**Background**
A rental firm hires out firefighting equipment to refineries, chemical plants and fire brigades. It needs a radio-controlled tracked robot that takes a water cannon and sensors where people can't go. The robot drags its supply hoses from a fire engine, so it needs neither pump nor tank. Crews change weekly, handling is rough, and repairs are done in a yard. About 100 will be built a year. It is a premium product: reliability counts before price.

**Goals**
- Throw 80 L/s with 12 bar at the inlets; reach 70 m with a solid jet, and change to fog remotely.
- Aim 40° to each side, and from 10° below level to 65° above.
- Stand unanchored at full flow, at every aim, with a margin of 1.5 against tipping.
- Drive at 1.4 m/s, pull 2.5 kN on level ground, and run for 30 minutes at full drive power.
- Show a camera view from at least 1.4 m up, a thermal view ahead, and gas readings.
- Stop every powered motion with one button.
- Let running-gear wear parts be changed with hand tools, without opening sealed electrical spaces.

**Constraints**
- In transport at most 1,700 mm long, 950 mm wide and 1,350 mm high; at most 700 kg.
- Ground clearance at least 100 mm.
- Two DN80 fire hoses with snap couplings; every water-carrying part rated for 16 bar.
- The cannon mounts on a DN100 PN16 flange (eight bolts on 180 mm), so that the firm can swap it. Water accessories use G1/2.
- 48 V, to suit the firm's chargers.
- Must work where gas of group IIB may be present (IEC 60079), and in spray to IP65.
- Recovery by winch with 4 kN.

---

**What the water does to the robot**

With 8 bar at the nozzle, water leaves at √(2 × 0.8 MPa / 1,000 kg/m³) = 40 m/s. At 80 kg/s that is a recoil of 3,200 N, more than half the robot's weight. It sets the layout.

The barrel pivots 850 mm up and 638 mm ahead of the tail wheels. At 30° elevation the tipping moment is 3,200 × (0.85 cos 30° − 0.638 sin 30°) = 1,335 Nm. I estimate 631 kg, centred 347 mm ahead of the tail wheels, which gives 2,150 Nm and a margin of 1.6. Level, the moment is 2,720 Nm and the robot tips.

Would a bigger robot do? At 700 kg, with the tail wheels 160 mm further back to use up the length limit, the level margin is 700 × 9.81 × 0.507 / 2,720 = 1.28. That still misses. Outriggers would hold, but then the robot can't advance while it throws. The brief asks it only to stand, so it must get powered folding ones; their reach has to be worked out for every aim, and they add weight. A switch must keep the barrel above 30° unless they are down, as at 7°/s it can't outrun a pressure surge. The battery also lies forward, and so far only the controller guards the lower aims: it reads water pressure and tilt and limits how far the barrel may drop. At 52 L/s the recoil falls to 3,200 × (52/80)² = 1,350 N, and the margin is 1.6 even at −15°.

**A hull that holds an explosion**

Battery, drives and radio can spark. A purged enclosure would be lighter, but needs clean air for the whole mission and must shut down when it leaks. I choose a flameproof hull. I assume 8 bar from an ignition inside, so the type test is at 12 bar.

The hull is S355: an 8 mm folded floor, 8 mm sides and a 12 mm top. The sloping bow spans 159 mm between folds: 0.5 × 1.2 × 159² / 8² = 237 MPa.

Floor ribs of 30 × 30 mm, up to 135 mm apart and resting simply on the walls, would see 162 N/mm × 492² / 8 / 9,880 mm³ = 496 MPa, which is beyond yield. So they continue up the walls as outside ribs. Round the battery, three one-piece U-frames do the same job. The corners then take part of the moment, and I estimate 270 MPa in the floor ribs and 304 MPa at the wall ribs' feet.

A plain 12 mm lid fails at 0.287 × 1.2 × 464² / 12² = 515 MPa. At 16 mm it is 290 MPa. The rim is milled to 12 mm, and the thick middle stands down into the hatch. A seal groove 3 mm deep would leave 9 mm under it and 312 MPa, just beyond my limit of 310 MPa. So it is 2.9 mm deep, which squeezes the 4 mm cord by 27.5 %: 0.42 × 1.2 × 464 × 18 × 6 / 9.1² = 305 MPa. The flame path outside the seal is 28.5 mm wide. Twenty-four M10 screws of class 12.9 hold each lid.

**Keeping the recoil off the aiming drives**

In a simple monitor the barrel stands beside the riser. Here that would be at least 135 mm off the pan axis, and 3,200 N × 0.135 m = 432 Nm would try to turn it. Instead the pipe swings out to the right and a return bend brings it back, so the jet crosses both axes. Only about 25 Nm of friction and 14 Nm of barrel weight remain.

Both swivels share their pieces. A 6.5 Nm gearmotor through a 41:1 worm at 43 % efficiency gives 115 Nm at 7°/s. The worm's 4.8° lead locks itself. At 16 bar the water pushes each spindle with 1.6 × π/4 × 84² = 8.9 kN, and one ball bearing takes it all. Its static rating is about 20 kN, but such thin rings usually take only a quarter of that along the axis, so by catalogue it is overloaded, even before the recoil's side load. Both swivels need angular contact bearings sized for thrust and recoil together, which may lengthen them. At the riser's thread relief, recoil bends with about 700 Nm: 35 MPa.

From riser to barrel the water way has a 76 mm bore, so water runs at 17.6 m/s. I estimate 1 bar lost in valves and pipes and 2.7 bar in the monitor's bends, which leaves 8 of the 12 bar. Three vanes straighten the flow. A screw actuator draws the toothed sleeve back 30 mm for fog.

The monitor stands on the DN100 flange. Below it, a 20 mm stainless plate spreads the load to two legs welded to the hull, and the front lid and battery pass between them.

**Tracks, drives and wheels**

Each sprocket gets a 3 kW servo motor and a 25:1 reducer: 220 Nm at 120 rpm. With 13 teeth of 60 mm pitch that is 1.56 m/s, and 2 × 220 / 0.124 = 3.5 kN of pull. The 550 Nm peak stays under the reducer's 600 Nm. It presses the sprocket's key seat with 27.5 kN / (33 × 3 mm) = 278 MPa. The 16 Nm brakes hold 2 × 16 × 25 / 0.124 = 6.5 kN, twice the recoil. Tapered roller bearings in a flanged cartridge carry the sprocket, so the reducer's hollow shaft only turns it.

Rigid wheels would be simpler, but rough ground would load a few of them at a time. Four trailing arms a side have coil-over dampers, each pressing its wheel pair down with 13 mm × 48 N/mm × 67.5/88 = 480 N. The tail arm is clamped solid: it props the recoil, and has no room to rise under the sprocket. At 30° of elevation, aimed straight ahead, each tail pair carries at most (6.2 + 1.6) / 2 = 3.9 kN.

**Seeing over things and still fitting the van**

A fixed camera at 1.4 m would break the transport height. A square aluminium tube slides 450 mm in two acetal guides, pushed by a self-locking 500 N actuator; tube and head weigh about 5 kg. The lens rises from 1,160 to 1,610 mm. The head also holds the gas module, and the thermal imager looks out of the nose.

**Making a hundred a year**

That volume pays for no press tools. Plates are laser cut, and sheet is also folded. Hubs, axles and barrel are turned. Three monitor bends are sand cast in A356, and the Y piece in stainless steel, each round one core; sockets, flanges, bosses and weld ends are machined. The hull top's flame faces are ground after welding. Tracks, dampers, bearings, motors, reducers, actuators, battery and sensors are bought.

**Cables, assembly and service**

All electrics outside the hull connect through its top or stern. Monitor, head, lift, alarm and stop button unplug at five sockets between the lids. Moving cables hang in loops: wide ones at the monitor, and a rolling one inside the mast tube. The stop button drops the contactor, the brakes and the supply of the other axes without a processor.

The hull is welded first. Then come track drives, side frames, tray and battery, lids, pipework, mast, cover, monitor and head. The nose goes on last. It slides off forward, and the battery leaves through the front hatch.

**Check against the brief**

- Flow, throw and fog: to be tested.
- Aim: the joints give ±45° and −15° to +75°, but at full flow the interlock keeps the barrel above about 30°. The lower range is met only at reduced flow.
- Tipping: missed at full flow below 30°, where the robot relies on the interlock; its firmware is still to be written. Above that, 1.6 on level ground beats 1.5 only by a guess at mass and balance: both must be weighed, and the interlock's angle raised if they fall short. Not to slide, the robot needs a grip of 2.8 / 7.8 = 0.36 there, and 3.15 / 5.6 = 0.56 at −10°: to be tested in the wet, and the outriggers' feet must add what is lacking.
- Speed: met, 1.56 m/s. Pull: met by estimate, 3.5 − 0.05 × 6.2 = 3.2 kN after rolling losses. The 2.5 kN need a grip of 2.5 / 6.2 = 0.4, which dry concrete gives.
- Running time: the charge lasts 100 Ah / 147 A = 41 minutes, or 33 once aged to 80 %. Whether motors and drives stay cool enough in the closed hull, with 6.7 − 5.5 = 1.2 kW of losses, has to be worked out.
- Camera height: met, 1,610 mm. Thermal view and gas readings: fitted.
- Stop: met for all six drives at the robot. The distant operator needs a button too, through a safety relay in the radio link that isn't in the model yet; the outriggers' drives must hang on both buttons.
- Wear parts: met for tracks, wheels and dampers, though inner wheels and dampers need the side frame unscrewed. Missed for the drive shafts' bearings: the shaft must come out of the hull to change them. They must be made to draw off outward while the shaft stays in.
- Size: met without outriggers, about 1,540 × 850 mm, and 1,262 mm high with the barrel fully raised. It is still open whether they fold into the 160 mm of length and 100 mm of width left.
- Mass: not shown yet; I estimate 631 kg as drawn, too near the limit for a guess. That is over my own 550 kg budget, chiefly for hull stiffening. Whether outriggers and certified devices fit into the 69 kg left has to be worked out.
- Clearance: met, 120 mm.
- Hoses, G1/2, 48 V: met. Flange: met in its sizes, but its bolts lie under the cover, so nose, monitor, mast head, alarm and cover must come off for a swap. A screwed hatch round the riser must bare them and let the 220 mm flange through.
- 16 bar: missed by catalogue at the swivels' bearings, otherwise to be tested; hoop stress in the main pipe is 29 MPa.
- Group IIB: missed for the whole robot. The hull is built for it, but lamps, cameras, obstacle sensors, gas module, aerials, monitor drives and their electronics box, mast lift and alarm have no explosion protection. Each must give way to a type certified for IIB, at more cost and weight.
- IP65: to be tested; mast lift, nozzle actuator, alarm, gas module and obstacle sensors are bought to that rating.
- Winch: the eye holds, as its outer bar sees 4,000 × 80 / 4 / 578 = 138 MPa, and S235 yields at 235. Whether 4 kN drags a dead robot is to be tested: its track brakes stay locked and have no release by hand. Dry concrete can grip rubber with more than 4 / 6.2 = 0.65 of the weight. There, once the winch is hooked on, the six screws of each sprocket must come out: it then turns on its hub, and only 0.05 × 6.2 = 0.3 kN of rolling losses remain.
- Reliability under rough handling: open until an endurance run proves it.
- Cost: not costed.

Weak spots: the walls lever at the lid screws, and I estimate 52 kN in the worst one against a proof load of 56 kN. At 45 Nm it clamps with only about 45 / (0.2 × 0.01) = 22.5 kN, so the flame path can gape there. To clamp with 52 kN would take 104 Nm, which overstrains an M10: larger screws with a higher torque must be fitted. The wall ribs' feet and the lids' seal grooves are close to my limit of 310 MPa. The water test must settle all three. The rear lid opens only after cover, mast and pipework are off, which a rental yard will dislike; the firm must still be asked whether it can work that way.

The model that follows still lacks the changes I call for above. It can't be released without them.

design.py (build123d, millimetres) builds the pieces and their assembly, and ends with product, the parts list, where each made piece names the folder of its shop programs. Its other words: bodies: what moves as one, the first standing still; joins: how the copies of a body hold; joints: a tree, each at 0 in the pose drawn; stops: copies that meet at the end of a range; loops: pins that close a linkage; couples: gears, screws, belts and cables; rolls: how it runs on the floor; springs: their two ends; order: each copy with the way it comes from, and how far; show: about six seconds of the product at work; along: threaded on before the wire is fixed; yearly: how many are made in a year; spec: the ratings, loads, sizes and flows of such a product; drives: what moves each axis; tools: tool points with their payload; harnesses: wires and cables with their ends, holds and runs, cut to length. Part 1 of 5:

FILE: design.py
"""Tracked firefighting and reconnaissance robot. The nose points to -x, the robot's left side is -y."""

from collections import defaultdict, namedtuple
from math import acos, asin, atan, atan2, copysign, cos, degrees, dist, hypot, pi, radians, sin, tan

from build123d import *


# A folded piece: thickness, inside radius, the side on which the metal lies, and the corners of its facets.
Fold = namedtuple("Fold", "t r out facets")
# A wheel pair's running parts: bearing bore, outside and width, the hub's land and its interference, the axle's thread, the cap and its screw circle.
WheelSet = namedtuple("WheelSet", "name bearing bore outside width land press thread cap cap_pcd")


def polar(r, angle):
    return r * cos(radians(angle)), r * sin(radians(angle))


def circle_of(pcd, count, first=0):
    return [polar(pcd / 2, first + 360 * k / count) for k in range(count)]


def corners(x, y):
    return [(-x, -y), (x, -y), (x, y), (-x, y)]


def flipped(points):
    return [(x, -y, z) for x, y, z in points]


def whole(half):
    return [*half, *flipped(half)[::-1]]


# ---- Standards
PITCH = {3: 0.5, 4: 0.7, 5: 0.8, 6: 1, 8: 1.25, 10: 1.5, 12: 1.75, 16: 2}  # ISO metric coarse
CLEAR = {3: 3.4, 4: 4.5, 5: 5.5, 6: 6.6, 8: 9, 10: 11, 12: 13.5, 16: 18}
FINE = 1.5  # pitch of all fine threads
G3, G3_PITCH = 87.9, 2.309  # ISO 228 G3: riser and hose inlets
G_HALF, G_HALF_PITCH = 20.955, 1.814  # ISO 228 G1/2: sprinkler and pressure transmitter
GLAND_THREAD = 16  # M16 x 1.5 cable glands and aerial bases
PRESS = 0.06  # interference of pressed bushes
NIP = 0.012  # mean interference of bearing rings
FOAM_T, FOAM_SQUEEZED = 2, 1.4  # gaskets of monitor box and head
SEAM = 0.25  # each edge of a folded corner stands back by this

# ---- Tracks and wheels; places are (x, z), and widths count from the middle of the track
TRACK_Y, TRACK_W, TRACK_LINKS = 350, 150, 48
BAND_T, LUG_H, HORN_H, HORN_W, HORN_PLAY, CORD_DEPTH = 20, 15, 16, 23, 2, 8
WHEEL_D, IDLER_D, ROLLER_D, TYRE_T = 125, 160, 90, 10
WHEEL_Z = LUG_H + BAND_T + WHEEL_D / 2
HUB_HALF, WHEEL_IN, NUT_SEAT, AXLE_END, CAP_SEAT, WHEEL_OUT, CAP_T = 36, 40, 54, 65, 67, 70, 3
LARGE = WheelSet("Wheel", 6204, 20, 47, 14, 55, 0.09, 16, 74, 54)
SMALL = WheelSet("Roller", 6002, 15, 32, 9, 46, 0.08, 12, 62, 44)
IDLER, LEAD_ROLLER, LEAD_WHEEL, TAIL_WHEEL, SPROCKET = (-540, 295), (-511, 160), (-417, WHEEL_Z), (388, WHEEL_Z), (495, 238)
WHEEL_PITCH = 154
SPRUNG_WHEELS = [(-228 + k * WHEEL_PITCH, WHEEL_Z) for k in range(4)]
RETURN_ROLLERS = [(153, 375), (-222, 375)]
SPROCKET_TEETH, SPROCKET_ROOT, SPROCKET_TIP, SPROCKET_T, SPROCKET_BORE, SPROCKET_PCD = 13, 116, 131, 20, 70, 96
SPROCKET_HOLES = circle_of(176, SPROCKET_TEETH)
TRACK_WHEELS = [(*SPROCKET, SPROCKET_ROOT), *[(*at, ROLLER_D / 2) for at in RETURN_ROLLERS], (*IDLER, IDLER_D / 2),
                (*LEAD_ROLLER, ROLLER_D / 2), (*LEAD_WHEEL, WHEEL_D / 2), (*TAIL_WHEEL, WHEEL_D / 2)]

# ---- Side frames and suspension
FRAME_HALF, OUTER_T, INNER_T, SPACER_D, ROLLER_SPIGOT = 20, 8, 10, 20, 40
ARM_T, ARM_LENGTH, ARM_DROOP, ARM_LUG, BUSH_D, LUG_PIN = 20, 115, 40, (68, 24), 26, 10
ARM_PLAY = 0.5  # on each side of an arm, for the tolerance of its rolled plate and for its powder coat
DAMPER_LENGTH, DAMPER_LEAN, DAMPER_IN, DAMPER_OUT, SPRING_FROM, SPRING_TO = 150, 0, 24, 12, 23, 130
ROCKER_PIVOT, ROCKER_TAIL, ROCKER_EYE = (-440, 185), 47, 30
ARM_REACH = polar(ARM_LENGTH, -ARM_DROOP)
LUG_REACH = polar(hypot(*ARM_LUG), degrees(atan2(ARM_LUG[1], ARM_LUG[0])) - ARM_DROOP)
DAMPER_REACH = polar(DAMPER_LENGTH, 90 + DAMPER_LEAN)
PIVOTS = [(x - ARM_REACH[0], z - ARM_REACH[1]) for x, z in (*SPRUNG_WHEELS, TAIL_WHEEL)]
LUGS = [(x + LUG_REACH[0], z + LUG_REACH[1]) for x, z in PIVOTS]
DAMPER_TOPS = [(x + DAMPER_REACH[0], z + DAMPER_REACH[1]) for x, z in LUGS[:-1]]
ROCKER_STOP = (ROCKER_PIVOT[0], ROCKER_PIVOT[1] + ROCKER_TAIL)
SLIDE_LENGTH, SLIDE_H, TENSION_X, TENSION_T, TENSION_H = 150, 30, -358, 25, 76
TENSION_BOLT, SPANNER_WINDOW = 70, [(x - 322, z + IDLER[1]) for x, z in corners(20, 26)]  # the idler is set over 37
GUIDE_SPAN = SLIDE_H + SPACER_D
SLIDE_GUIDES = [(x, IDLER[1] + up * GUIDE_SPAN / 2) for x in (-460, -416) for up in (-1, 1)]
TENSION_BOLTS = [(TENSION_X, IDLER[1] + up * GUIDE_SPAN / 2) for up in (-1, 1)]
FINGER_ROOTS = [(x - 50, 245) for x, _ in PIVOTS]
FRAME_TIES = [*FINGER_ROOTS[1::2], (-335, 352)]
FRAME_MOUNTS = [(-278, 305), (-130, 308), (100, 308), (285, 290), *FINGER_ROOTS[::2]]  # two rows of bosses on the hull take the wheels' side loads
FRAME_SPACERS = [*PIVOTS, *DAMPER_TOPS, ROCKER_PIVOT, ROCKER_STOP, *SLIDE_GUIDES, *FRAME_TIES]
FRAME_SCREWS = [*FRAME_SPACERS, *TENSION_BOLTS, LUGS[-1]]

# ---- Flameproof hull, in S355: Ex d IIB to IEC 60079-1
REFERENCE_BAR, OVERPRESSURE = 8, 1.5  # an ignition inside, and how many times that the hull is tested at
HULL_HALF, HULL_T, HULL_TOP, TOP_T, FLOOR_Z, BOW_X, STERN_X = 250, 8, 340, 12, 128, -567, 617
HULL_IN, WALL_TOP = HULL_HALF - HULL_T, HULL_TOP - TOP_T
HULL_LINE = [(BOW_X, WALL_TOP), (BOW_X, 250), (-465, FLOOR_Z), (560, FLOOR_Z), (STERN_X, 180), (STERN_X, WALL_TOP)]
HULL_FLOOR = Fold(HULL_T, 12, (0, 0, -1), [whole([(x, HULL_IN, z) for x, z in HULL_LINE[k:k + 2]]) for k in (2, 1, 3, 0, 4)])
LID_XS, LID_SIZE, LID_T, HATCH, HATCH_R, LID_PITCH = (-290, 330), 490, 12, 420, 22, 58
LID_SPIGOT, LID_PLAY, LID_CHAMFER = 4, 1, 1  # within its rim a lid is thicker, and stands down into its hatch
RING_SIZE, RING_T = 480, 3
LID_TOP, LID_EDGE = HULL_TOP + LID_T, 4 * LID_PITCH
LID_SCREWS = [(i * LID_PITCH, j * LID_PITCH) for i in range(-4, 5) for j in range(-4, 5, 2) if 4 in (abs(i), abs(j))]  # closer along the walls
SEAL_SQUARE, SEAL_R, SEAL_CORD, SEAL_GROOVE = 428, 26, 4, (5, 2.9)  # the flame path lies outside the seal
BOSS_H = 30
BOSS_TOP = FLOOR_Z + BOSS_H
HULL_FRAME_XS, RIB_XS, RIB_W = (-321, -205, -89), (50, 185, 320, 390), 30  # as high as the bosses: battery and tray lie on them, and pass them their heat
BEAM_XS = (-40, 80)  # under the bridge between the hatches
# Hull frames, wall ribs and beams: their plate, and their corners (y, z) on the right side
WEB_T, POST_FOOT, POST_HEAD, POST_R, SNIPE = 20, 32, 16, 8, 8
HULL_FRAME_LINE = [(HULL_IN, FLOOR_Z), (HULL_IN, WALL_TOP), (HULL_IN - POST_HEAD, WALL_TOP), (HULL_IN - POST_FOOT, 175), (HULL_IN - POST_FOOT, BOSS_TOP)]
WALL_RIB_LINE = [(HULL_HALF + out, z) for out, z in ((0, FLOOR_Z - HULL_T), (10, FLOOR_Z - HULL_T), (25, 145), (25, 185), (16, HULL_TOP - 2), (0, HULL_TOP - 2))]
BEAM_LINE = [(HULL_IN, WALL_TOP), (HULL_IN, WALL_TOP - 26), (50, WALL_TOP - 64)]
TOW_Z, TOW_T = 294, 12
STERN_HOLE, PANEL_PART_L, STERN_PARTS = 22, 40, {"Key switch": (-55, 235), "Charge socket": (55, 235)}  # (y, z)
AERIALS, AERIAL_TOP, AERIAL_FOOT = [(600, -207), (600, 207)], 865, WALL_TOP - 8

# ---- Track drives, counted outward from the hull's side
CARTRIDGE_SPIGOT, CARTRIDGE_PCD, CARTRIDGE_FLANGE, CARTRIDGE_END, SEAL_CAP_PCD, SEAL_CAP_T = 80, 128, 14, 67, 92, 10
CARTRIDGE_GROOVE, CAP_RECESS, BONDED_T = (150, 4, 2.3), (80.2, 1.5), {"M6": 1, "M10": 1.5, "G1/2": 2}
TAPER_BEARING, TAPER_AT = (45, 75, 20), (13, 41)  # 32009
FLAME_BUSH_ENDS = (-HULL_T - 6.5, TAPER_AT[0] - 1)
SHAFT_D, SHAFT_IN, SHAFT_STEP, SHAFT_END, DRIVE_KEY, DRIVE_KEYS = 40, -110, 82, 142, (12, 8, 45), (-70, 112)  # DIN 6885 keys
SHAFT_SEATS = (SHAFT_D - 0.05, TAPER_BEARING[0] + 2 * NIP)
DRIVE_KEYWAY = (SHAFT_D / 2 - 5, SHAFT_D / 2 + 3.3)  # its floor in the shaft and its roof in the hub
SPROCKET_FACE = TRACK_Y - HULL_HALF + SPROCKET_T / 2
REDUCER_HALF, REDUCER_W, REDUCER_NECK, REDUCER_RATIO = 85, 150, 105, 25
MOTOR_SQUARE, MOTOR_SPIGOT, MOTOR_PCD, MOTOR_LENGTH = 130, 110, 145, 260  # 130 mm servo flange

# ---- Water way
PAN_X, PAN_Y, TILT_X, TILT_Z, ELEVATION = -100, -60, -250, 850, 40
PIPE_D, PIPE_WALL, PIPE_Z, PIPE_BEND = 114.3, 3, 420, 102  # DN100
FLANGE_D, FLANGE_PCD, FLANGE_T = 220, 180, 20  # DN100 PN16
PEDESTAL_Z = PIPE_Z + PIPE_BEND
PEDESTAL_TOP = PEDESTAL_Z + FLANGE_T
GASKET_T, GASKET_SQUEEZED = 2, 1.6
LEG_X, LEG_T, LEG_HALF, LEG_EDGE = -134, 8, 132, 207
LEG_SCREWS = corners(112, 222)
PEDESTAL_LEG = Fold(LEG_T, 10, (0, 1, 0), [
    [(-LEG_HALF, y0, z0), (LEG_HALF, y0, z0), (LEG_HALF, y1, z1), (-LEG_HALF, y1, z1)] for y0, z0, y1, z1 in (
        (HULL_HALF, WALL_TOP, HULL_HALF, PEDESTAL_Z - LEG_T), (HULL_HALF, PEDESTAL_Z - LEG_T, LEG_EDGE, PEDESTAL_Z - LEG_T))])
WYE_X, WYE_RISE, WYE_STEM, WYE_ARM, WYE_SPLAY, WYE_WALL = 380, 5, 40, 170, 22, 7
BRANCH_D, BRANCH_WALL, BRANCH_LENGTH, BRANCH_DROOP = 88.9, 4, 135, 20  # DN80
WYE_ENDS = (PIPE_D + 4, BRANCH_D + 3)
NIPPLE_COLLAR, NIPPLE_END, VALVE_L, VALVE_THREAD = 22, 44, 66, 16
PIPE_SKEW = degrees(atan2(-PAN_Y, WYE_X - PAN_X))
PIPE_LENGTH = hypot(PAN_Y, WYE_X - PAN_X) - PIPE_BEND
SADDLE_X, SADDLE_T, SADDLE_SCREWS = LID_XS[1] - 24, 3, [(LID_XS[1], -LID_EDGE), (LID_XS[1], LID_EDGE)]
PIPE_SADDLE = Fold(SADDLE_T, 4, (0, 0, 1), [whole([(SADDLE_X, 246, LID_TOP), (SADDLE_X + 42, 246, LID_TOP)]),
                                            whole([(SADDLE_X, 246, LID_TOP), (SADDLE_X, 246, LID_TOP + 25), (SADDLE_X, 80, LID_TOP + 50)])])
# 80 L/s need 12 bar at the inlets: valves and pipes take 1, the monitor's bends 2.7 (17.6 m/s), and 8 reach the nozzle.
# The robot's weight holds 1.5 times their recoil from 30 degrees of elevation up, and 1.5 times that of 52 L/s (5 bar) at any elevation.
# The controller reads the water's pressure and the hull's pitch, and lowers the barrel only as far as this margin lasts. Without
# water, or with a dead sensor, it stays over 30 degrees; if the pressure climbs, it rises, goes to fog and sounds the alarm.
RECOIL, WORKING_BAR, RATED_BAR = 3200, 12, 16
WATER_BORE = 76  # a 3 inch water way from riser to barrel
RISER_D, RISER_TOP, RISER_NOSE = 89, 688, 4
PIPE_TAPS, TAP_HOLE, TAP_SEAT = {"sprinkler": (266, 0), "pressure": (345, -70)}, 14, 77  # (along the main pipe, round it)
SPRAY_VALVE_L, SPRAY_COIL, TRANSMITTER_L, G_HALF_L = 56, 60, 60, 12

# ---- Monitor swivels: z runs with the water, from the housing's inlet face
# The return bend brings the barrel back over the pan axis, so the jet crosses both axes and its recoil turns neither: the worms
SWIVEL_D, SWIVEL_L, SWIVEL_LIP, SWIVEL_FLANGE, SWIVEL_PCD, HOUSING_FOOT, SEAT_FLANGE = 120, 64, 105, 144, 132, 8, 12
SWIVEL_BEARING, SWIVEL_BEARINGS, SPINDLE_SHOULDER = (85, 110, 13), (5, 46), 92  # 61817
SWIVEL_SEAT, SWIVEL_SPIGOT = SWIVEL_BEARINGS[1] + SWIVEL_BEARING[2], SWIVEL_BEARINGS[0] - 0.1  # the bearings keep 0.1 of end float
SWIVEL_SPIGOT_D = SWIVEL_BEARING[1] - 0.12
SEAL_BORE, SEAL_DEPTH, SEAL_AT, LEAK_ROOM = 84, 16, -10, (88, 4)
SEAL_RECESS, SPINDLE_NOSE = (SEAL_BORE + 4.8, SEAL_AT - 2, SEAL_AT + 2), SEAL_BORE - 0.2
WEEP_D, WEEP_Z, WEEP_ANGLE, GREASE_ANGLE = 3, -2.5, 247.5, 157.5
SWING, MID_ELEVATION, STOP_LUG_W, STOP_LUG_T, STOP_HEAD = 45, 30, 12, 10, 10
STOP_ANGLE = SWING + degrees(asin((STOP_LUG_W + STOP_HEAD) / SWIVEL_PCD))
FOOT_SCREWS, STOP_SCREWS, SWIVEL_DOWELS = ([polar(SWIVEL_PCD / 2, angle) for angle in angles] for angles in (range(90, 271, 45), (-STOP_ANGLE, STOP_ANGLE), (112.5, 202.5)))
DOWEL_D, DOWEL_L, DOWEL_ROOM = 5, 16, 5.2  # the spigot centres a housing, and the dowels only clock it
MODULE, WHEEL_TEETH, WHEEL_FACE, BACKLASH, WORM_D, WORM_LENGTH = 2.5, 41, 24, 0.3, 30, 44
WORM_OFFSET, WORM_LEAD, LEAD_ANGLE = (MODULE * WHEEL_TEETH + WORM_D) / 2, pi * MODULE, degrees(atan(MODULE / WORM_D))
WHEEL_FACES = ((SWIVEL_L - WHEEL_FACE) / 2, (SWIVEL_L + WHEEL_FACE) / 2)
WORM_BEARING, WORM_SEAL = (20, 42, 15), (12, 22, 5)  # 32004
WORM_SEAT, WORM_BOSS, MOTOR_THREAD, MOTOR_THREAD_L, WORM_SLOT, WORM_ENDS = 31, SWIVEL_D / 2, 45, 12, (6, 9), (-90, 57)
WORM_JOURNAL, NOSE_THREAD, NOSE_LOCK = WORM_SEAT + WORM_BEARING[2], (-2.5, -9.5), WORM_BOSS - 6.5
KNOB_AT, KNOB_L, KNOB_SCREW, KNOB_FLUTES = 69, 28, 8, circle_of(52, 8, 22.5)
GEARMOTOR_D, GEARMOTOR_L, CLIP_AT, CLIP_REACH, CLIP_TURNS = 52, 135, 100, 35, {"pan": 0, "elevation": -90}
PAN_Z, PAN_CLOCK, BASE_D, BASE_H, BASE_LOCK = 708, -18, 104, 42, -32
ELBOW_D, SOCKET_THREAD, SOCKET_L, SOCKET_RELIEF, LOCK_AT = 88, 84, 16, 3, 11
COLLAR_D, COLLAR_ENDS, NECK_D, NECK_L = 100, (20, 26), 95, 6
RISER_R, BARREL_R, BARREL_LEG, RETURN_R, RETURN_LEG, RETURN_COVE = 54, 48, 76, (PAN_X - TILT_X) / 2, 24, 10
RISER_LEG, RISER_REACH = TILT_Z - PAN_Z - SWIVEL_SEAT, SWIVEL_SEAT + BARREL_LEG
BOX_FACE, BOX_BOSSES = 66, [(2, 45), (30, 80)]  # (y, z) on the riser elbow

# ---- Barrel and nozzle, counted along the jet from the elevation axis
BARREL_D, BARREL_END, BARREL_MOUTH, VANE_END, NOZZLE_END, NOZZLE_D = 96, 125, 68, 315, 366, 90
VANE_START, VANE_T, STEM_D, STEM_END, BAFFLE_D, BAFFLE_END = BARREL_END - SOCKET_L - SOCKET_RELIEF, 4, 14, 362, 70, 384
NOZZLE_BORE, THROAT, THROAT_END, NOZZLE_SEAL = 74, 58, 360, 352
GLIDES, GLIDE_W, GLIDE_T = (230, 334), 9.7, 1.5  # grooves for PTFE guide tape 9.5 x 1.5
SLEEVE_START, SLEEVE_END, SLEEVE_D, SLEEVE_STROKE, SLEEVE_PEG, FOG_TEETH, FOG_GAP = 224, 410, 122, 30, 294, 36, (5, 6)
SLEEVE_NECK, SLEEVE_FLARE, PEG_POCKET = 102, (340, 375), (18, 8, 4.5)
PEG_SLOT = (PEG_POCKET[0] + SLEEVE_STROKE + 2, PEG_POCKET[1] + 1)
BANDS, BAND_W, CLIP_T, ACTUATOR_ENDS = (246, 264), 9, 0.7, (222, 368)
BAND_LOOP = [(0, 0, SLEEVE_NECK / 2), (54, -12, 3), (54, 12, 3)]  # round the sleeve and the actuator's saddle

# ---- Monitor box: x up, y to the robot's left, z from its floor to its lid
BOX_SIZE, BOX_WALL, BOX_FLOOR, BOX_LID_T, BOX_Y, BOX_Z = (190, 110, 56), 8, 10, 4, -40, 887
BOX_SCREWS = corners(87, 47)
BOX_MOUNTS = [(PAN_Z + SWIVEL_SEAT + z - BOX_Z, BOX_Y - PAN_Y - y) for y, z in BOX_BOSSES]
BOX_GLANDS, BOX_GLAND_Z = {"nozzle": -36, "elevation": -4, "pan": 28, "supply": 60}, 30

# ---- Cover; sizes are to the inside of the sheet
SKIN_T, SKIN_R, COVER_HALF, DECK_Z, SKIRT_Z, SHOULDER, KINK_X, TAIL_X = 2, 2, 265, 577, 360, 25, -250, 578
NOSE_X, NOSE_HALF, NOSE_TOP, CHEEK_SWEEP, WING_SLOPE, BONNET_SLOPE = -648, 92, 456, 21, 10, 13
DECK_HALF, DECK_X = COVER_HALF - SHOULDER, KINK_X + 0.5
CROSS_SEAM = (-54.5, -53.5)  # runs over deck and walls, between the vents
SEAM_SCREW = (-41, 462)
# The nose stands on two feet, is screwed to a strap on each side wall, and slides off forward
NOSE_SCREWS, NOSE_FOOT_X = [(KINK_X - 13, z) for z in (475, 528)], -548


def cheek(y, z):
    """A point on the swept face that holds a lamp."""
    return NOSE_X + (y - NOSE_HALF) * tan(radians(CHEEK_SWEEP)), y, z


def brow(y, slope, drop=0):
    """Where a face that falls from the deck meets the cheek."""
    return cheek(y, DECK_Z - drop - (KINK_X - cheek(y, 0)[0]) * tan(radians(slope)))


def on_bonnet(x, y):
    return x, y, DECK_Z - (KINK_X - x) * tan(radians(BONNET_SLOPE)) + SKIN_T / cos(radians(BONNET_SLOPE))


def frustum(x0, x1, half, high, front, back, side):
    """Top, front, back and sides of a low cap."""
    a, b, c, d = (x0 + front, half - side, high), (x1 - back, half - side, high), (x1, half, 0), (x0, half, 0)
    return [whole([a, b]), whole([a, d]), whole([b, c]), [a, b, c, d], flipped([a, b, c, d])]


CREASE, VALLEY, PEAK = (KINK_X, 130, DECK_Z), brow(118, BONNET_SLOPE), brow(200, WING_SLOPE)
WING_TIP, SHOULDER_TIP = brow(DECK_HALF, WING_SLOPE), brow(COVER_HALF, WING_SLOPE, SHOULDER)
WING_ROOT, SHOULDER_ROOT = (KINK_X, DECK_HALF, DECK_Z), (KINK_X, COVER_HALF, DECK_Z - SHOULDER)


def roof(x0, x1):
    """A length of the deck with both shoulders."""
    edge, eave = [(x, DECK_HALF, DECK_Z) for x in (x0, x1)], [(x, COVER_HALF, DECK_Z - SHOULDER) for x in (x1, x0)]
    return [whole(edge), edge + eave, flipped(edge + eave)]


FORE_DECK = Fold(SKIN_T, SKIN_R, (0, 0, 1), roof(DECK_X, CROSS_SEAM[0]))
DECK_OPENING = (-200, 0, -120, 120)  # under the plinth
COVER_FOOT = [(TAIL_X, 182, HULL_TOP), (TAIL_X, 128, HULL_TOP), (TAIL_X + 32, 128, HULL_TOP), (TAIL_X + 32, 182, HULL_TOP)]
DECK = Fold(SKIN_T, SKIN_R, (0, 0, 1), [
    *roof(CROSS_SEAM[1], TAIL_X),
    whole([(TAIL_X, DECK_HALF, DECK_Z), (TAIL_X, COVER_HALF, DECK_Z - SHOULDER), (TAIL_X, COVER_HALF, SKIRT_Z), (TAIL_X, 182, SKIRT_Z),
           *COVER_FOOT[:2], (TAIL_X, 128, 465), (TAIL_X, 100, 493)]),
    COVER_FOOT, flipped(COVER_FOOT)])
CHIN_ROOT = [cheek(y, SKIRT_Z - 5) for y in (100, 238)]
CHIN_DROP = Vector(*polar(9, -CHEEK_SWEEP), -36)
CHIN = [*CHIN_ROOT, *[tuple(Vector(cheek(y, SKIRT_Z - 5)) + CHIN_DROP) for y in (232, 112)]]
FLANK = Fold(SKIN_T, SKIN_R, (0, 1, 0), [
    [cheek(COVER_HALF, SKIRT_Z + 10), (KINK_X, COVER_HALF, SKIRT_Z), SHOULDER_ROOT, SHOULDER_TIP],
    [SHOULDER_ROOT, SHOULDER_TIP, WING_TIP, WING_ROOT], [WING_ROOT, WING_TIP, PEAK, CREASE],
    [cheek(COVER_HALF, SKIRT_Z + 10), SHOULDER_TIP, WING_TIP, PEAK, VALLEY, cheek(NOSE_HALF, NOSE_TOP), cheek(NOSE_HALF, SKIRT_Z), *CHIN_ROOT], CHIN])
NOSE_EDGE = [cheek(NOSE_HALF, z) for z in (NOSE_TOP, SKIRT_Z)]
BONNET = Fold(SKIN_T, SKIN_R, (0, 0, 1), [whole([CREASE, VALLEY]), [CREASE, VALLEY, PEAK], flipped([CREASE, VALLEY, PEAK]),
                                          whole([VALLEY, NOSE_EDGE[0]]), whole(NOSE_EDGE)])
HOOD_X, IMAGER_Z = -637, 526
HOOD_SIDE = [(HOOD_X, 42, 564), on_bonnet(-275, 42), on_bonnet(HOOD_X, 106)]
HOOD = Fold(SKIN_T, SKIN_R, (0, 0, 1), [whole(HOOD_SIDE[:2]), HOOD_SIDE, flipped(HOOD_SIDE), whole(HOOD_SIDE[::2])])
PLINTH_H, PLINTH_GLAND = 34, (-20, 95)
PLINTH = Fold(SKIN_T, SKIN_R, (0, 0, 1), frustum(KINK_X + 2, 25, 140, PLINTH_H, 40, 20, 22))
POD_Y = 174
POD = Fold(SKIN_T, SKIN_R, (0, 0, 1), frustum(250, TAIL_X - 3, 65, 34, 48, 12, 32))
COVER_POSTS = [(x, y) for x in (-195, 0) for y in (-180, 180)]
COVER_FEET = [(TAIL_X + 20, y) for y in (-155, 155)]
STOP_AT = (500, 0)  # on the deck between the pods, 0.6 m up and struck from above or from either side
# On the cheek: u runs outward from the nose's edge, and z up.
LAMP_AT, LAMP_D, LAMP_DEPTH, LAMP_SCREWS = (102, 436), 100, 52, [(-18, 0), (18, 0)]
LAMP_WINDOW = [(10, 372), (170, 380), (170, 478), (118, 500), (10, 452)]
LAMP_BRACKET = Fold(SKIN_T, SKIN_R, (0, 0, -1), [whole([(x0, 15, z0), (x1, 15, z1)]) for x0, z0, x1, z1 in (
    (-53, -LAMP_DEPTH, 53, -LAMP_DEPTH), (-53, -LAMP_DEPTH, -53, 0), (53, -LAMP_DEPTH, 53, 0), (-53, 0, -70, 0), (53, 0, 70, 0))])
PANEL_SIZE, PANEL_Z, PANEL_SCREWS, SONARS, SONAR_THREAD = (168, 76), 406, corners(76, 30), [(-38, 0), (38, 0)], 18
BEZEL_D, BEZEL_L, LENS_THREAD, LENS_THREAD_L, WINDOW_D = 72, 16, 48, 7, 44
LAMP_SOCKET, SONAR_L, CAMERA_L, M8_SOCKET = 26, 30, 70, 7

# ---- Mast
MAST_X, MAST_FRONT, MAST_BACK, MAST_HALF, MAST_TOP, MAST_T, STRIP_HALF, MAST_BEVEL, MAST_STROKE = 152, 91, 208, 67, 1105, 3, 42, 20, 450
STOOL_T, STOOL_Z, STOOL_HALF = 6, 488, 192
STOOL_TOP, STOOL_DRAINS = STOOL_Z + STOOL_T, [(198, 56), (196, -80)]
STOOL_SCREWS = [(LID_XS[1] - k * LID_PITCH, y) for k in (2, 3, 4) for y in (-LID_EDGE, LID_EDGE)]
MAST_STOOL = Fold(STOOL_T, 8, (0, 0, 1), [[(82, y0, z0), (230, y0, z0), (230, y1, z1), (82, y1, z1)] for y0, z0, y1, z1 in (
    (-STOOL_HALF, STOOL_Z, STOOL_HALF, STOOL_Z), *[(s * STOOL_HALF, STOOL_Z, s * STOOL_HALF, LID_TOP) for s in (-1, 1)],
    *[(s * STOOL_HALF, LID_TOP, s * HULL_HALF, LID_TOP) for s in (-1, 1)])])


def walls(line, z0, z1, order):
    return [[(*line[k], z0), (*line[k + 1], z0), (*line[k + 1], z1), (*line[k], z1)] for k in order]


MAST_LINE = [(x, y) for x, y, _ in whole([(MAST_FRONT, STRIP_HALF, 0), (MAST_FRONT + MAST_BEVEL, MAST_HALF, 0), (MAST_BACK, MAST_HALF, 0)])]
MAST_CASING = Fold(MAST_T, 3, (1, 0, 0), walls(MAST_LINE, STOOL_TOP, MAST_TOP, (2, 1, 3, 0, 4)))
SIDE_BOX_TOP, ALARM_AT = 950, (178, -99)
SIDE_BOX_LINE = [(135, -MAST_HALF - MAST_T), (160, -120), (206, -120), (206, -MAST_HALF - MAST_T)]
SIDE_BOX = Fold(SKIN_T, SKIN_R, (0, -1, 0), walls(SIDE_BOX_LINE, STOOL_TOP, SIDE_BOX_TOP, (1, 0, 2)))
MAST_RAISED = 20
TUBE_SIZE, TUBE_WALL, TUBE_R, TUBE_FOOT = 80, 3, 5, 515 + MAST_RAISED
GUIDE_T, GUIDE_ZS, GUIDE_PLAY, GUIDE_GAP = 20, (975, MAST_TOP - 20), 0.5, 1
GUIDE_YS = (-15, 15)
HEAD_X, HEAD_Z, HEAD_SIZE, HEAD_WALL, HEAD_BEVEL, HEAD_FLOOR, HEAD_CORNER = 136, 1126 + MAST_RAISED, (190, 164, 74), 5, 9, 8, 12
HEAD_SCREWS, HEAD_SINK, HEAD_ROOF, LENS_AT = corners(80, 67), 13, 9, (-16, 33)
HEAD_SIDE, HEAD_SHOULDER, HEAD_SLOPE = 12, 22, 30
GILL, GILLS = (18, 4, 2), [(-66 + 11 * k, LENS_AT[1]) for k in range(13) if k != 8]  # length, width, depth; they are blind, so that the head stays sealed
LIFT_D, LIFT_BODY, LIFT_LEAD, LIFT_CLIP_REACH = 36, 595, (MAST_X, 13), 39

# ---- Electrics
BATTERY_X, BATTERY_SIZE, BATTERY_FEET = -280, (310, 400, 170), corners(166, 170)
BATTERY_BAY, BATTERY_HANDLES, HANDLE_POCKET = (45, 110, 130), [(-15, -160), (-15, 160)], (120, 60, 42)  # the bay: its front wall, half width and floor
TRAY_T, TRAY_YS, TRAY_BOSS = 6, (-130, 130), (230, 0)
TRAY_SCREWS = [*[(HULL_FRAME_XS[-1], y) for y in TRAY_YS], TRAY_BOSS]  # all under the hatches
TRAY_TOP, UNIT_LUG = BOSS_TOP + TRAY_T, 5
# Units on the tray: the places of their middles, their size, the places of their screws, and the sockets in their tops (x, y, length, width).
Unit = namedtuple("Unit", "at size feet sockets", defaults=[{}])
UNITS = {"Servo drive": Unit([(220, -45), (220, 45)], (160, 72, 42), [(-87, 28), (87, -28)],
                             {"control": (-68, 0, 7.4, 7.4), "encoder": (-45, 0, 13.4, 7.4), "motor": (14, 0, 32, 6.5), "plus": (62, 12, 6.5, 6.5), "minus": (62, -12, 6.5, 6.5)}),
         "Fuse": Unit([(-35, 28)], (64, 30, 30), [(0, -21), (0, 21)]),
         "Contactor": Unit([(55, 28)], (50, 44, 30), [(0, -28), (0, 28)]),
         "Minus post": Unit([(55, -32)], (50, 24, 30), [(-31, 0), (31, 0)]),
         "Converter": Unit([(-15, -88)], (110, 60, 32), [(-61, 0), (61, 0)], {"in": (-40, 0, 11, 15.5), "out": (38, 0, 21.2, 15.5)}),
         "Radio": Unit([(30, -163)], (140, 74, 36), [(-76, 0), (76, 0)],
                       {"data": (-40, 20, 10.4, 7.4), "imager": (-10, 13, 7.4, 7.4), "left aerial": (10, 0, 6.5, 6.5), "right aerial": (10, 22, 6.5, 6.5)})}
BOARD_T, BOARD_LIFT = 1.6, 12
CONTROLLER_AT, CONTROLLER_SIZE, CONTROLLER_HOLES = (25, 135), (150, 120), [*corners(70, 55), (0, -55), (0, 55), (0, 0)]
MONITOR_BOARD_AT, MONITOR_BOARD_SIZE, MONITOR_BOARD_HOLES = (4, -14), (144, 60), [(-67, -25), (67, -25), (-67, 25), (8, 25)]
STUDS, LINK_T, LUG_T = {"Fuse": (-20, 20), "Contactor": (-14, 14), "Minus post": (-14, 14)}, 3, 1.5
BATTERY_SOCKETS, OUTLET_Z, OUTLET_L = {"outlet": (-88, 15, 20), "main": (0, 58, 29), "service": (80, 20, 20)}, 148, 10  # (y, width, height) in the bay
MOTOR_LEADS = {"power": (MOTOR_SQUARE / 2 + 4, 0, -156), "encoder": (MOTOR_SQUARE / 2, 0, -215)}
HULL_GLANDS, BREATHER_AT = {"nose": (20, 150), "imager": (20, -150), "spray": (55, 140), "pressure": (55, 175)}, (20, -195)
# Mast, cover and monitor unplug from the hull at these sockets.
Bulkhead = namedtuple("Bulkhead", "at plug")
BULKHEADS = {"monitor": Bulkhead((20, 110), "M12 power 4"), "head": Bulkhead((55, 105), "M12 8"), "lift": Bulkhead((55, 70), "M12 5"),
             "alarm": Bulkhead((55, -120), "M12 5"), "stop": Bulkhead((20, 190), "M12 5")}
BULKHEAD_H = 15
GLAND_SIZES = {"nose": 7, "monitor": 7, "supply": 7, "head": 4}  # the other cables take size 5
STOOL_GLANDS = {"head": (MAST_X - 24, 24), "alarm": ALARM_AT}
GAS_AT, HEAD_GLAND = (-33, 42), (MAST_X - HEAD_X + 20, -27)
GAS_MODULE = Unit([GAS_AT], (56, 44, 36), [(-34, 0), (34, 0)], {"data": (15, 0, 10.4, 5)})
# The boards' JST sockets, with their nets from pin 1 on.
Port = namedtuple("Port", "ref series nets")
CONTROLLER_PORTS = {"supply": Port("J1", "VH", ["+24V", "+24V", "GND", "GND"]),
                    "monitor": Port("J2", "VH", ["AXES_24V", "GND", "CANH", "CANL"]),
                    "nose": Port("J3", "XH", ["LAMP_24V", "LAMP_L", "LAMP_24V", "LAMP_R", "AUX_24V", "GND", "SONAR_L", "AUX_24V", "GND", "SONAR_R"]),
                    "lift": Port("J4", "XH", ["LIFT_M1", "LIFT_M2", "+3V3", "LIFT_HEIGHT", "GND"]),
                    "head": Port("J5", "XH", ["AUX_24V", "GND", "VIDEO_P", "VIDEO_N", "AUX_24V", "GND", "GAS_A", "GAS_B"]),
                    "alarm": Port("J6", "XH", ["AUX_24V", "ALARM"]),
                    "radio": Port("J7", "XH", ["AUX_24V", "GND", "RADIO_TX", "RADIO_RX", "VIDEO_P", "VIDEO_N"]),
                    "left drive": Port("J8", "XH", ["RUN", "GND", "CANH", "CANL"]),
                    "right drive": Port("J9", "XH", ["RUN", "GND", "CANH", "CANL"]),
                    "stop": Port("J10", "VH", ["STOP_24V", "RUN", None]),
                    "contactor": Port("J11", "XH", ["RUN", "COIL", None]),
                    "spray": Port("J12", "XH", ["AUX_24V", "SPRAY"]),
                    "pressure": Port("J13", "XH", ["AUX_24V", "PRESSURE"])}
MONITOR_PORTS = {"supply": Port("J1", "VH", ["+24V", "GND", "CANH", "CANL"]),
                 "pan": Port("J2", "XH", ["PAN_M1", "PAN_M2", "+3V3", "GND", "PAN_CLOCK", "PAN_DATA"]),
                 "elevation": Port("J3", "XH", ["TILT_M1", "TILT_M2", "+3V3", "GND", "TILT_CLOCK", "TILT_DATA"]),
                 "nozzle": Port("J4", "XH", ["SLEEVE_M1", "SLEEVE_M2"])}


# ======== Sketches and features that many pieces share

CUT = Mode.SUBTRACT
ON_BASE = (Align.CENTER, Align.CENTER, Align.MIN)
UP, DOWN, AFT, FORE, RIGHT, LEFT = (Vector(v) for v in ((0, 0, 1), (0, 0, -1), (1, 0, 0), (-1, 0, 0), (0, 1, 0), (0, -1, 0)))


def frame(origin, z=UP, x=None):
    return Location(Plane(origin=origin, x_dir=x, z_dir=z))


def outline(points, plane=Plane.XY, radius=0, grow=0):
    """A polygon, with its corners rounded or its sides moved out."""
    if sum(a[0] * b[1] - b[0] * a[1] for a, b in zip(points, [*points[1:], points[0]])) < 0:
        points = points[::-1]
    with BuildSketch(plane) as sketch:
        Polygon(*points, align=None)
        if grow:
            offset(amount=grow, kind=Kind.INTERSECTION)
        if radius:
            fillet(sketch.vertices(), radius)
    return sketch.sketch


def turned(outside, inside=(), start=0, edge=0.5):
    """Half section of a turned piece. A step is (diameter, z at its end), a cone (first diameter, last diameter, z).
    Every corner that leads into a fit is chamfered by edge."""
    def contour(steps, sign):
        points, z = [], start
        for *sizes, end in steps:
            points += [p for p in ((sizes[0] / 2, z), (sizes[-1] / 2, end)) if p not in points[-1:]]
            z = end
        ends = [(-sign * 1000, start), *points, (-sign * 1000, z)]
        result = []
        for k, (r, z) in enumerate(points):
            before, after = ends[k], ends[k + 2]
            if r and before[1] == z and after[0] == r and all(sign * (r - p[0]) > edge for p in ends[:k + 1]):
                result += [(r - sign * edge, z), (r, z + edge)]
            elif r and after[1] == z and before[0] == r and all(sign * (r - p[0]) > edge for p in ends[k + 2:]):
                result += [(r, z - edge), (r - sign * edge, z)]
            else:
                result.append((r, z))
        return result
    return outline(contour(outside, 1) + contour(inside or [(0, outside[-1][-1])], -1)[::-1], Plane.XZ)


def block(x0, x1, y0, y1, z0, z1, mode=Mode.ADD, radius=0):
    extrude(outline([(x0, y0), (x1, y0), (x1, y1), (x0, y1)], Plane.XY.offset(z0), radius), z1 - z0, mode=mode)


def rod(d, start, way, length, mode=Mode.ADD):
    with Locations(frame(start, way)):
        Cylinder(d / 2, length, align=ON_BASE, mode=mode)


def hexagon(flats, z0, z1, mode=Mode.ADD):
    extrude(outline(circle_of(flats / cos(pi / 6), 6), Plane.XY.offset(z0)), z1 - z0, mode=mode)


def holes(d, spots, top, depth, plane=Plane.XY):
    """Plain holes, down from the height top over the plane."""
    with Locations(*[plane.location * Pos(x, y, top - depth) for x, y in spots]):
        Cylinder(d / 2, depth, align=ON_BASE, mode=CUT)


def drilled(d, spots, top, depth, plane=Plane.XY):
    """Blind holes that end in the drill's point."""
    holes(d, spots, top, depth, plane)
    with Locations(*[plane.location * Pos(x, y, top - depth) * Rot(180, 0, 0) for x, y in spots]):
        Cone(d / 2, 0, 0.3 * d, align=ON_BASE, mode=CUT)


def tapped(d, spots, top, depth, plane=Plane.XY):
    """Blind threads; the tap drill goes three pitches deeper."""
    holes(d, spots, top, depth, plane)
    drilled(d - PITCH[d], spots, top, depth + 3 * PITCH[d], plane)


def draft_end(d, at, way, pull=AFT):
    """A casting's round end that stands square to the parting slopes 1.1 degrees to both sides."""
    plane, r = Plane(origin=at, x_dir=pull, z_dir=way), d / 2
    with BuildPart(mode=Mode.PRIVATE) as roof:
        extrude(outline([(-r, -1), (r, -1), (r, 0), (0, r * tan(radians(1.1))), (-r, 0)], Plane.XZ), r, both=True)
        Cylinder(r, 10, mode=Mode.INTERSECT)
    add(plane.location * roof.part)


def slots(spots, length, width, angle=0, plane=Plane.XY):
    with BuildSketch(plane) as sketch:
        with Locations(*spots):
            SlotOverall(length, width, rotation=angle)
    return sketch.sketch


def wraps(wheels):
    """For each wheel (x, y, r) in a band that runs anticlockwise: the angles at which the band meets and leaves it."""
    leave = [degrees(atan2(b[1] - a[1], b[0] - a[0]) - acos((a[2] - b[2]) / dist(a[:2], b[:2]))) for a, b in zip(wheels, [*wheels[1:], wheels[0]])]
    return [(meet, meet + (end - meet) % 360) for meet, end in zip([leave[-1], *leave], leave)]


def band(wheels, grow=0, plane=Plane.XY):
    """The area within a taut band round the wheels."""
    arcs = [[Vector(x, y) + Vector(polar(r + grow, a)) for a in (a0, (a0 + a1) / 2, a1)] for (x, y, r), (a0, a1) in zip(wheels, wraps(wheels))]
    with BuildSketch(plane) as sketch:
        with BuildLine():
            for arc, following in zip(arcs, [*arcs[1:], arcs[0]]):
                ThreePointArc(*arc)
                Line(arc[2], following[0])
        make_face()
    return sketch.sketch


Bend = namedtuple("Bend", "parent child start along length angle setback")


def sides_of(loop):
    return list(zip(loop, [*loop[1:], loop[0]]))


def bends_of(fold):
    """The facets' corners and normals, and the bend that joins each facet to an earlier one; a positive angle folds toward the normal."""
    loops, normals, bends = [[Vector(p) for p in facet] for facet in fold.facets], [], []
    normal = lambda loop: sum((a.cross(b) for a, b in sides_of(loop)), Vector()).normalized()
    if normal(loops[0]).dot(Vector(fold.out)) < 0:
        loops[0].reverse()
    normals.append(normal(loops[0]))
    for k, loop in enumerate(loops[1:], 1):
        parent, a, b = next((j, a, b) for j in range(k) for a, b in sides_of(loops[j]) if a in loop and b in loop)
        if (a, b) in sides_of(loop):
            loop.reverse()
        normals.append(normal(loop))
        along = (b - a).normalized()
        angle = atan2(normals[k].cross(normals[parent]).dot(along), normals[k].dot(normals[parent]))
        bends.append(Bend(parent, k, a, along, (b - a).length, degrees(angle), (fold.r + fold.t * (angle > 0)) * tan(abs(angle) / 2)))
    return loops, normals, bends


def fold_sheet(fold):
    """Adds a folded sheet: each facet is extruded, and each bend revolved between two of them."""
    loops, normals, bends = bends_of(fold)
    flats = []
    for k, (loop, normal) in enumerate(zip(loops, normals)):
        lines = []
        for a, b in sides_of(loop):
            bend = next((n for n in bends if (n.parent, n.start) == (k, a) or (n.child, n.start) == (k, b)), None)
            back = bend.setback if bend else SEAM * any((b, a) in sides_of(other) for other in loops)
            along = (b - a).normalized()
            lines.append((a + normal.cross(along) * back, along, bend))
        points = [p + u * ((q - p).cross(v).dot(normal) / u.cross(v).dot(normal)) for (p, u, _), (q, v, _) in zip([lines[-1], *lines], lines)]
        flats.append({line[2].child: ends for line, ends in zip(lines, sides_of(points)) if line[2]})
        extrude(Face(Wire.make_polygon(points)), fold.t, dir=normal)
    for bend in bends:
        spans = [sorted((p - bend.start).dot(bend.along) for p in flats[k][bend.child]) for k in (bend.parent, bend.child)]
        normal = normals[bend.parent]
        root = bend.start + normal.cross(bend.along) * bend.setback
        a, b = root + bend.along * max(s[0] for s in spans), root + bend.along * min(s[1] for s in spans)
        axis = Axis(root + normal * (fold.r + fold.t), -bend.along) if bend.angle > 0 else Axis(root - normal * fold.r, bend.along)
        revolve(Face(Wire.make_polygon([a, b, b + normal * fold.t, a + normal * fold.t])), axis, abs(bend.angle))


# ======== Standard parts

def make_cap_screw(d, length):
    head, key = {3: (5.5, 2.5), 4: (7, 3), 5: (8.5, 4), 6: (10, 5), 8: (13, 6), 10: (16, 8), 12: (18, 10)}[d]
    with BuildPart() as screw:
        revolve(turned([(d, 0), (head, d)], start=-length, edge=0.4))
        hexagon(key, 0.45 * d, d, CUT)
    return screw.part


def make_button_screw(d, length):
    head, key = {4: (7.6, 2.5), 5: (9.5, 3), 6: (10.5, 4)}[d]
    with BuildPart() as screw:
        revolve(turned([(d, 0), (head, 0.9 * head, 0.22 * d), (0.9 * head, 0.5 * head, 0.55 * d)], start=-length, edge=0.4))
        hexagon(key, 0.22 * d, d, CUT)
    return screw.part


def make_hex_bolt(length):
    with BuildPart() as bolt:
        revolve(turned([(16, 0)], start=-length))
        hexagon(24, 0, 10)
    return bolt.part


def make_set_screw(d, length):
    with BuildPart() as screw:
        revolve(turned([(d, 0)], start=-length))
        hexagon(d / 2, -d / 2, 0, CUT)
    return screw.part


def make_nut(d, flats, high):
    with BuildPart() as nut:
        hexagon(flats, 0, high)
        Hole(d / 2)
    return nut.part


def make_clinch_nut():
    with BuildPart() as nut:
        revolve(turned([(6.4, 0), (8.7, 2)], [(5, 2)], start=-0.9, edge=0.1))
    return nut.part


def make_ring(bore, outside, width):
    """A bearing's ring, a shaft seal, a washer, a pin, a plain spacer or a pane."""
    with BuildPart() as ring:
        Cylinder(outside / 2, width, align=ON_BASE)
        if bore:
            Hole(bore / 2)
    return ring.part


def make_o_ring(bore, cord):
    with BuildPart() as ring:
        Torus((bore + cord) / 2, cord / 2)
    return ring.part


def make_key(width, high, length):
    with BuildPart() as key:
        extrude(slots([(0, 0)], length, width), high)
    return key.part


def make_gland(bore):
    """With its seal drawn down onto the cable."""
    with BuildPart() as gland:
        revolve(turned([(GLAND_THREAD, 5.5), (20, 19), (20, 15, 24)], start=-8))
        hexagon(19, 0, 3.5)
        Hole(bore / 2)
    return gland.part

# ======== Running gear: flat pieces lie in XY as seen from the robot's left, round ones have z pointing outward

def track_links(phase):
    """A place on the band's inside for each link: x along the track, y outward."""
    runs = []
    for (x, y, r), following, (a0, a1) in zip(TRACK_WHEELS, [*TRACK_WHEELS[1:], TRACK_WHEELS[0]], wraps(TRACK_WHEELS)):
        straight = (dist((x, y), following[:2]) ** 2 - (r - following[2]) ** 2) ** 0.5
        runs.append((x, y, r, a0, radians(a1 - a0) * (r + CORD_DEPTH), straight))
    pitch = sum(arc + straight for *_, arc, straight in runs) / TRACK_LINKS
    links, along = [], phase * pitch
    for x, y, r, a0, arc, straight in runs:
        while along < arc + straight - 1e-6:
            links.append(Pos(x, y) * Rot(0, 0, a0 + degrees(min(along, arc) / (r + CORD_DEPTH)) - 90) * Pos(-max(along - arc, 0), r))
            along += pitch
        along -= arc + straight
    return links


def make_track():
    """Rubber track on steel cords: staggered tread bars, a window for each sprocket tooth, two rows of guide horns."""
    half, top = TRACK_W / 2, BAND_T + LUG_H
    with BuildPart() as link:
        for z0, z1 in ((-half, 18), (32, half)):
            extrude(outline([(-17, BAND_T - 4), (17, BAND_T - 4), (9, top - 0.5), (0, top), (-9, top - 0.5)], Plane.XY.offset(z0)), z1 - z0)
        for z0 in (HORN_PLAY - WHEEL_IN, WHEEL_IN - HORN_PLAY - HORN_W):
            extrude(outline([(-11, 3), (11, 3), (4, -HORN_H), (-4, -HORN_H)], Plane.XY.offset(z0)), HORN_W)
    with BuildPart() as track:
        extrude(band(TRACK_WHEELS, BAND_T), half, both=True)
        extrude(band(TRACK_WHEELS), half, both=True, mode=CUT)
        with Locations(*track_links(0)):
            Box(25, 2 * BAND_T + 2, SPROCKET_T + 6, mode=CUT)
        with Locations(*[at * Rot(0, 180 * (k % 2), 0) for k, at in enumerate(track_links(0.5))]):
            add(link.part)
    return track.part


def make_sprocket():
    with BuildPart() as sprocket:
        with BuildSketch():
            Circle(SPROCKET_ROOT)
            with PolarLocations(0, SPROCKET_TEETH):
                Polygon((SPROCKET_ROOT - 3, -12), (SPROCKET_TIP, -5), (SPROCKET_TIP, 5), (SPROCKET_ROOT - 3, 12), align=None)
        extrude(amount=SPROCKET_T)
        Hole(SPROCKET_BORE / 2)
        holes(24, SPROCKET_HOLES, SPROCKET_T, SPROCKET_T)
        holes(10, circle_of(SPROCKET_PCD, 6), SPROCKET_T, SPROCKET_T)
    return sprocket.part


def side_plate():
    """A beam with an ear for each return roller and a slotted finger for each arm."""
    top = [(-480, 335), (-440, 356), (-325, 368), (-295, 354), (-30, 354), (-15, 366), (15, 366), (30, 354), (300, 354), (356, 322)]
    (tail_x, tail_z), (lug_x, lug_z) = PIVOTS[-1], LUGS[-1]
    bottom = [(356, 205), (lug_x + 14, lug_z + 2), (lug_x + 8, lug_z - 15), (lug_x - 16, lug_z - 15), (tail_x - 22, tail_z - 17), (tail_x - 90, 236)]
    for x, z in PIVOTS[-2::-1]:
        bottom += [(x + 2, 236), (x + 22, z + 2), (x + 12, z - 17), (x - 22, z - 17), (x - 90, 236)]
    bottom += [(ROCKER_PIVOT[0] + 18, 168), (ROCKER_PIVOT[0] - 18, 168), (-480, 220)]
    with BuildSketch() as plate:
        add(outline(top + bottom, radius=6))
        for x, z in RETURN_ROLLERS:
            add(band([(x, z, 27), (x - 35, z - 40, 10), (x + 35, z - 40, 10)]))
        add(slots([(x - 36, z + 28) for x, z in PIVOTS], 38, 11, -50), mode=CUT)
        add(slots([(-182, 292), (-30, 292)], 52, 18, 35), mode=CUT)
        for x in (145, 245):
            add(outline([(x - 26, 333), (x, 300), (x + 26, 333)], radius=5), mode=CUT)
        add(outline(SPANNER_WINDOW, radius=6), mode=CUT)
        with Locations(*RETURN_ROLLERS):
            Circle(ROLLER_SPIGOT / 2 + 0.15, mode=CUT)
    return plate.sketch


def make_outer_plate():
    with BuildPart() as plate:
        extrude(side_plate(), OUTER_T)
        holes(CLEAR[10], FRAME_SCREWS + FRAME_MOUNTS, OUTER_T, OUTER_T)
    return plate.part


def make_inner_plate():
    with BuildPart() as plate:
        extrude(side_plate(), INNER_T)
        holes(10, FRAME_SCREWS, INNER_T, INNER_T)
        holes(CLEAR[10], FRAME_MOUNTS, INNER_T, INNER_T)
    return plate.part


def make_spacer():
    """Holds the plates apart; arms and dampers swing on it with 0.08 of play."""
    with BuildPart() as spacer:
        revolve(turned([(SPACER_D - 0.08, FRAME_HALF)], [(10.2, FRAME_HALF)], start=-FRAME_HALF))
    return spacer.part


def make_tail_spacer():
    """One on each side of the tail arm's eye, so that its screw clamps plates and arm into one stack"""
    with BuildPart() as spacer:
        revolve(turned([(24, FRAME_HALF)], [(10.2, FRAME_HALF)], start=ARM_T / 2))
    return spacer.part


def make_swing_arm():
    with BuildPart() as arm:
        with BuildSketch():
            add(band([(0, 0, 19), (ARM_LENGTH, 0, 19)]))
            add(band([(*ARM_LUG, 12), (ARM_LUG[0] - 10, 0, 12), (ARM_LENGTH, 10, 22)]))
            with Locations((ARM_LENGTH, 0)):
                Circle(36)
        extrude(amount=ARM_T)
        for d, spot in ((BUSH_D, (0, 0)), (LARGE.land, (ARM_LENGTH, 0)), (LUG_PIN + 0.1, ARM_LUG)):
            holes(d, [spot], ARM_T, ARM_T)
    return arm.part


def make_rocker():
    """Carries the lead roller and the first road wheel; the eye in its tail stops on a spacer."""
    roller, wheel = [(x - ROCKER_PIVOT[0], z - ROCKER_PIVOT[1]) for x, z in (LEAD_ROLLER, LEAD_WHEEL)]
    with BuildPart() as rocker:
        extrude(band([(0, ROCKER_TAIL, 25), (*roller, 32), (*wheel, 36)]), ARM_T)
        for d, spot in ((BUSH_D, (0, 0)), (ROCKER_EYE, (0, ROCKER_TAIL)), (SMALL.land, roller), (LARGE.land, wheel)):
            holes(d, [spot], ARM_T, ARM_T)
    return rocker.part


def make_arm_bush():
    """Its bore is turned over size, and closes as the bush is pressed in."""
    with BuildPart() as bush:
        revolve(turned([(BUSH_D + PRESS, ARM_T / 2), (32, FRAME_HALF - ARM_PLAY)], [(SPACER_D + PRESS, FRAME_HALF - ARM_PLAY)], start=0.5))
    return bush.part


def make_idler_slide():
    with BuildPart() as slide:
        with BuildSketch() as shape:
            Circle(36)
            Rectangle(SLIDE_LENGTH, SLIDE_H, align=(Align.MIN, Align.CENTER))
            fillet(shape.vertices().filter_by_position(Axis.X, 0, 35), 12)
        extrude(amount=FRAME_HALF, both=True)
        Hole(LARGE.land / 2)
        holes(LARGE.land + 5, [(0, 0)], FRAME_HALF, FRAME_HALF - ARM_T / 2)
    return slide.part


def make_tension_block():
    with BuildPart() as nut:
        Box(TENSION_T, TENSION_H, 2 * FRAME_HALF)
        holes(CLEAR[10], [(0, -GUIDE_SPAN / 2), (0, GUIDE_SPAN / 2)], FRAME_HALF, 2 * FRAME_HALF)
        holes(16, [(0, 0)], TENSION_T / 2, TENSION_T, Plane.YZ)
    return nut.part


def bearing_seats(size):
    return [(size.outside - NIP, size.width - HUB_HALF), (size.outside - 5, HUB_HALF - size.width), (size.outside - NIP, HUB_HALF)]


def make_wheel_hub():
    free, tight = LARGE.land - 0.4, LARGE.land + LARGE.press
    with BuildPart() as hub:
        revolve(turned([(free, -ARM_T / 2 - 2), (free, tight, -ARM_T / 2), (tight, ARM_T / 2), (LARGE.land + 4, ARM_T / 2 + 4), (free, HUB_HALF)],
                       bearing_seats(LARGE), -HUB_HALF))
    return hub.part


def make_roller_hub():
    with BuildPart() as hub:
        revolve(turned([(ROLLER_SPIGOT, -FRAME_HALF), (SMALL.land + SMALL.press, FRAME_HALF), (ROLLER_SPIGOT, HUB_HALF)], bearing_seats(SMALL), -HUB_HALF))
    return hub.part


def axle(size):
    """A collar between the bearings; at each end a seat for bearing and wheel, a relief and a thread."""
    collar, seat, relief = HUB_HALF - size.width, NUT_SEAT - 3, size.thread - 3
    with BuildPart() as shaft:
        revolve(turned([(size.thread, -NUT_SEAT), (relief, -seat), (size.bore + NIP, -collar), (size.bore + 4, collar),
                        (size.bore + NIP, seat), (relief, NUT_SEAT), (size.thread, AXLE_END)], start=-AXLE_END, edge=1))
    return shaft.part


def make_wheel_axle():
    return axle(LARGE)


def make_roller_axle():
    return axle(SMALL)


def wheel(d, size):
    """Its shield runs 1 from the hub's end, and keeps spray and grit off the bearing's seal."""
    with BuildPart() as disc:
        revolve(turned([(1.35 * size.bore, HUB_HALF + 1), (size.outside + 8, WHEEL_IN), (d, WHEEL_OUT)],
                       [(size.bore + 0.08, NUT_SEAT), (size.cap_pcd - 14, CAP_SEAT), (size.cap + 14, WHEEL_OUT)], HUB_HALF))
        tapped(4, circle_of(size.cap_pcd, 4), CAP_SEAT, 9)
    return disc.part


def make_road_wheel():
    return wheel(WHEEL_D - 2 * TYRE_T, LARGE)


def make_idler_wheel():
    return wheel(IDLER_D - 2 * TYRE_T, LARGE)


def make_roller():
    return wheel(ROLLER_D, SMALL)


def tyre(d):
    with BuildPart() as ring:
        revolve(turned([(d - 5, d, WHEEL_IN + 2.5), (d, WHEEL_OUT - 2.5), (d, d - 5, WHEEL_OUT)], [(d - 2 * TYRE_T, WHEEL_OUT)], WHEEL_IN))
    return ring.part


def make_road_tyre():
    return tyre(WHEEL_D)


def make_idler_tyre():
    return tyre(IDLER_D)


def hub_cap(size):
    with BuildPart() as cap:
        Cylinder(size.cap / 2, CAP_T, align=ON_BASE)
        holes(CLEAR[4], circle_of(size.cap_pcd, 4), CAP_T, CAP_T)
    return cap.part


def make_wheel_cap():
    return hub_cap(LARGE)


def make_roller_cap():
    return hub_cap(SMALL)


def make_damper_rod():
    """Fork, spring seat, bump stop, rod and piston; z runs from the lower pin to the upper."""
    with BuildPart() as part:
        rod(22, (0, -18, 0), RIGHT, 36)
        block(-11, 11, -18, 18, 0, SPRING_FROM - 3)
        block(-12, 12, -ARM_T / 2 - ARM_PLAY, ARM_T / 2 + ARM_PLAY, -12, SPRING_FROM - 3, CUT)
        rod(LUG_PIN, (0, -18, 0), RIGHT, 36, CUT)
        revolve(turned([(26, 38, SPRING_FROM - 1), (38, SPRING_FROM), (22, 58 - DAMPER_IN), (10, 64 + DAMPER_OUT), (16, 70 + DAMPER_OUT)], start=SPRING_FROM - 3, edge=0.3))
    return part.part


def make_damper_body():
    with BuildPart() as part:
        revolve(turned([(22, SPRING_TO), (38, SPRING_TO + 3), (18, DAMPER_LENGTH - 11)], [(10.1, 64), (16.1, SPRING_TO - 2), (0, DAMPER_LENGTH - 11)], 58))
        rod(30, (0, 0.2 - FRAME_HALF, DAMPER_LENGTH), RIGHT, 2 * FRAME_HALF - 0.4)
        rod(SPACER_D, (0, -FRAME_HALF, DAMPER_LENGTH), RIGHT, 2 * FRAME_HALF, CUT)
    return part.part


def make_damper_spring():
    wire, mean, turns, length = 6, 31, 10, SPRING_TO - SPRING_FROM
    with BuildPart() as spring:
        with BuildLine():
            coil = Helix((length - wire) / turns, length - wire, mean / 2, center=(0, 0, wire / 2))
        with BuildSketch(Plane(coil @ 0, z_dir=coil % 0)):
            Circle(wire / 2)
        sweep(is_frenet=True)
    return spring.part


# ======== Track drive: z points outward from the hull's side

def cartridge_blank():
    bore, outside, _ = TAPER_BEARING
    return turned([(CARTRIDGE_SPIGOT - 0.05, 0), (CARTRIDGE_GROOVE[0] + 14, CARTRIDGE_FLANGE), (104, CARTRIDGE_END)],
                  [(bore + 7, TAPER_AT[0] - 5), (outside - 8, TAPER_AT[0]), (outside - NIP, CARTRIDGE_END - CAP_RECESS[1]), (CAP_RECESS[0], CARTRIDGE_END)], -HULL_T - 6)
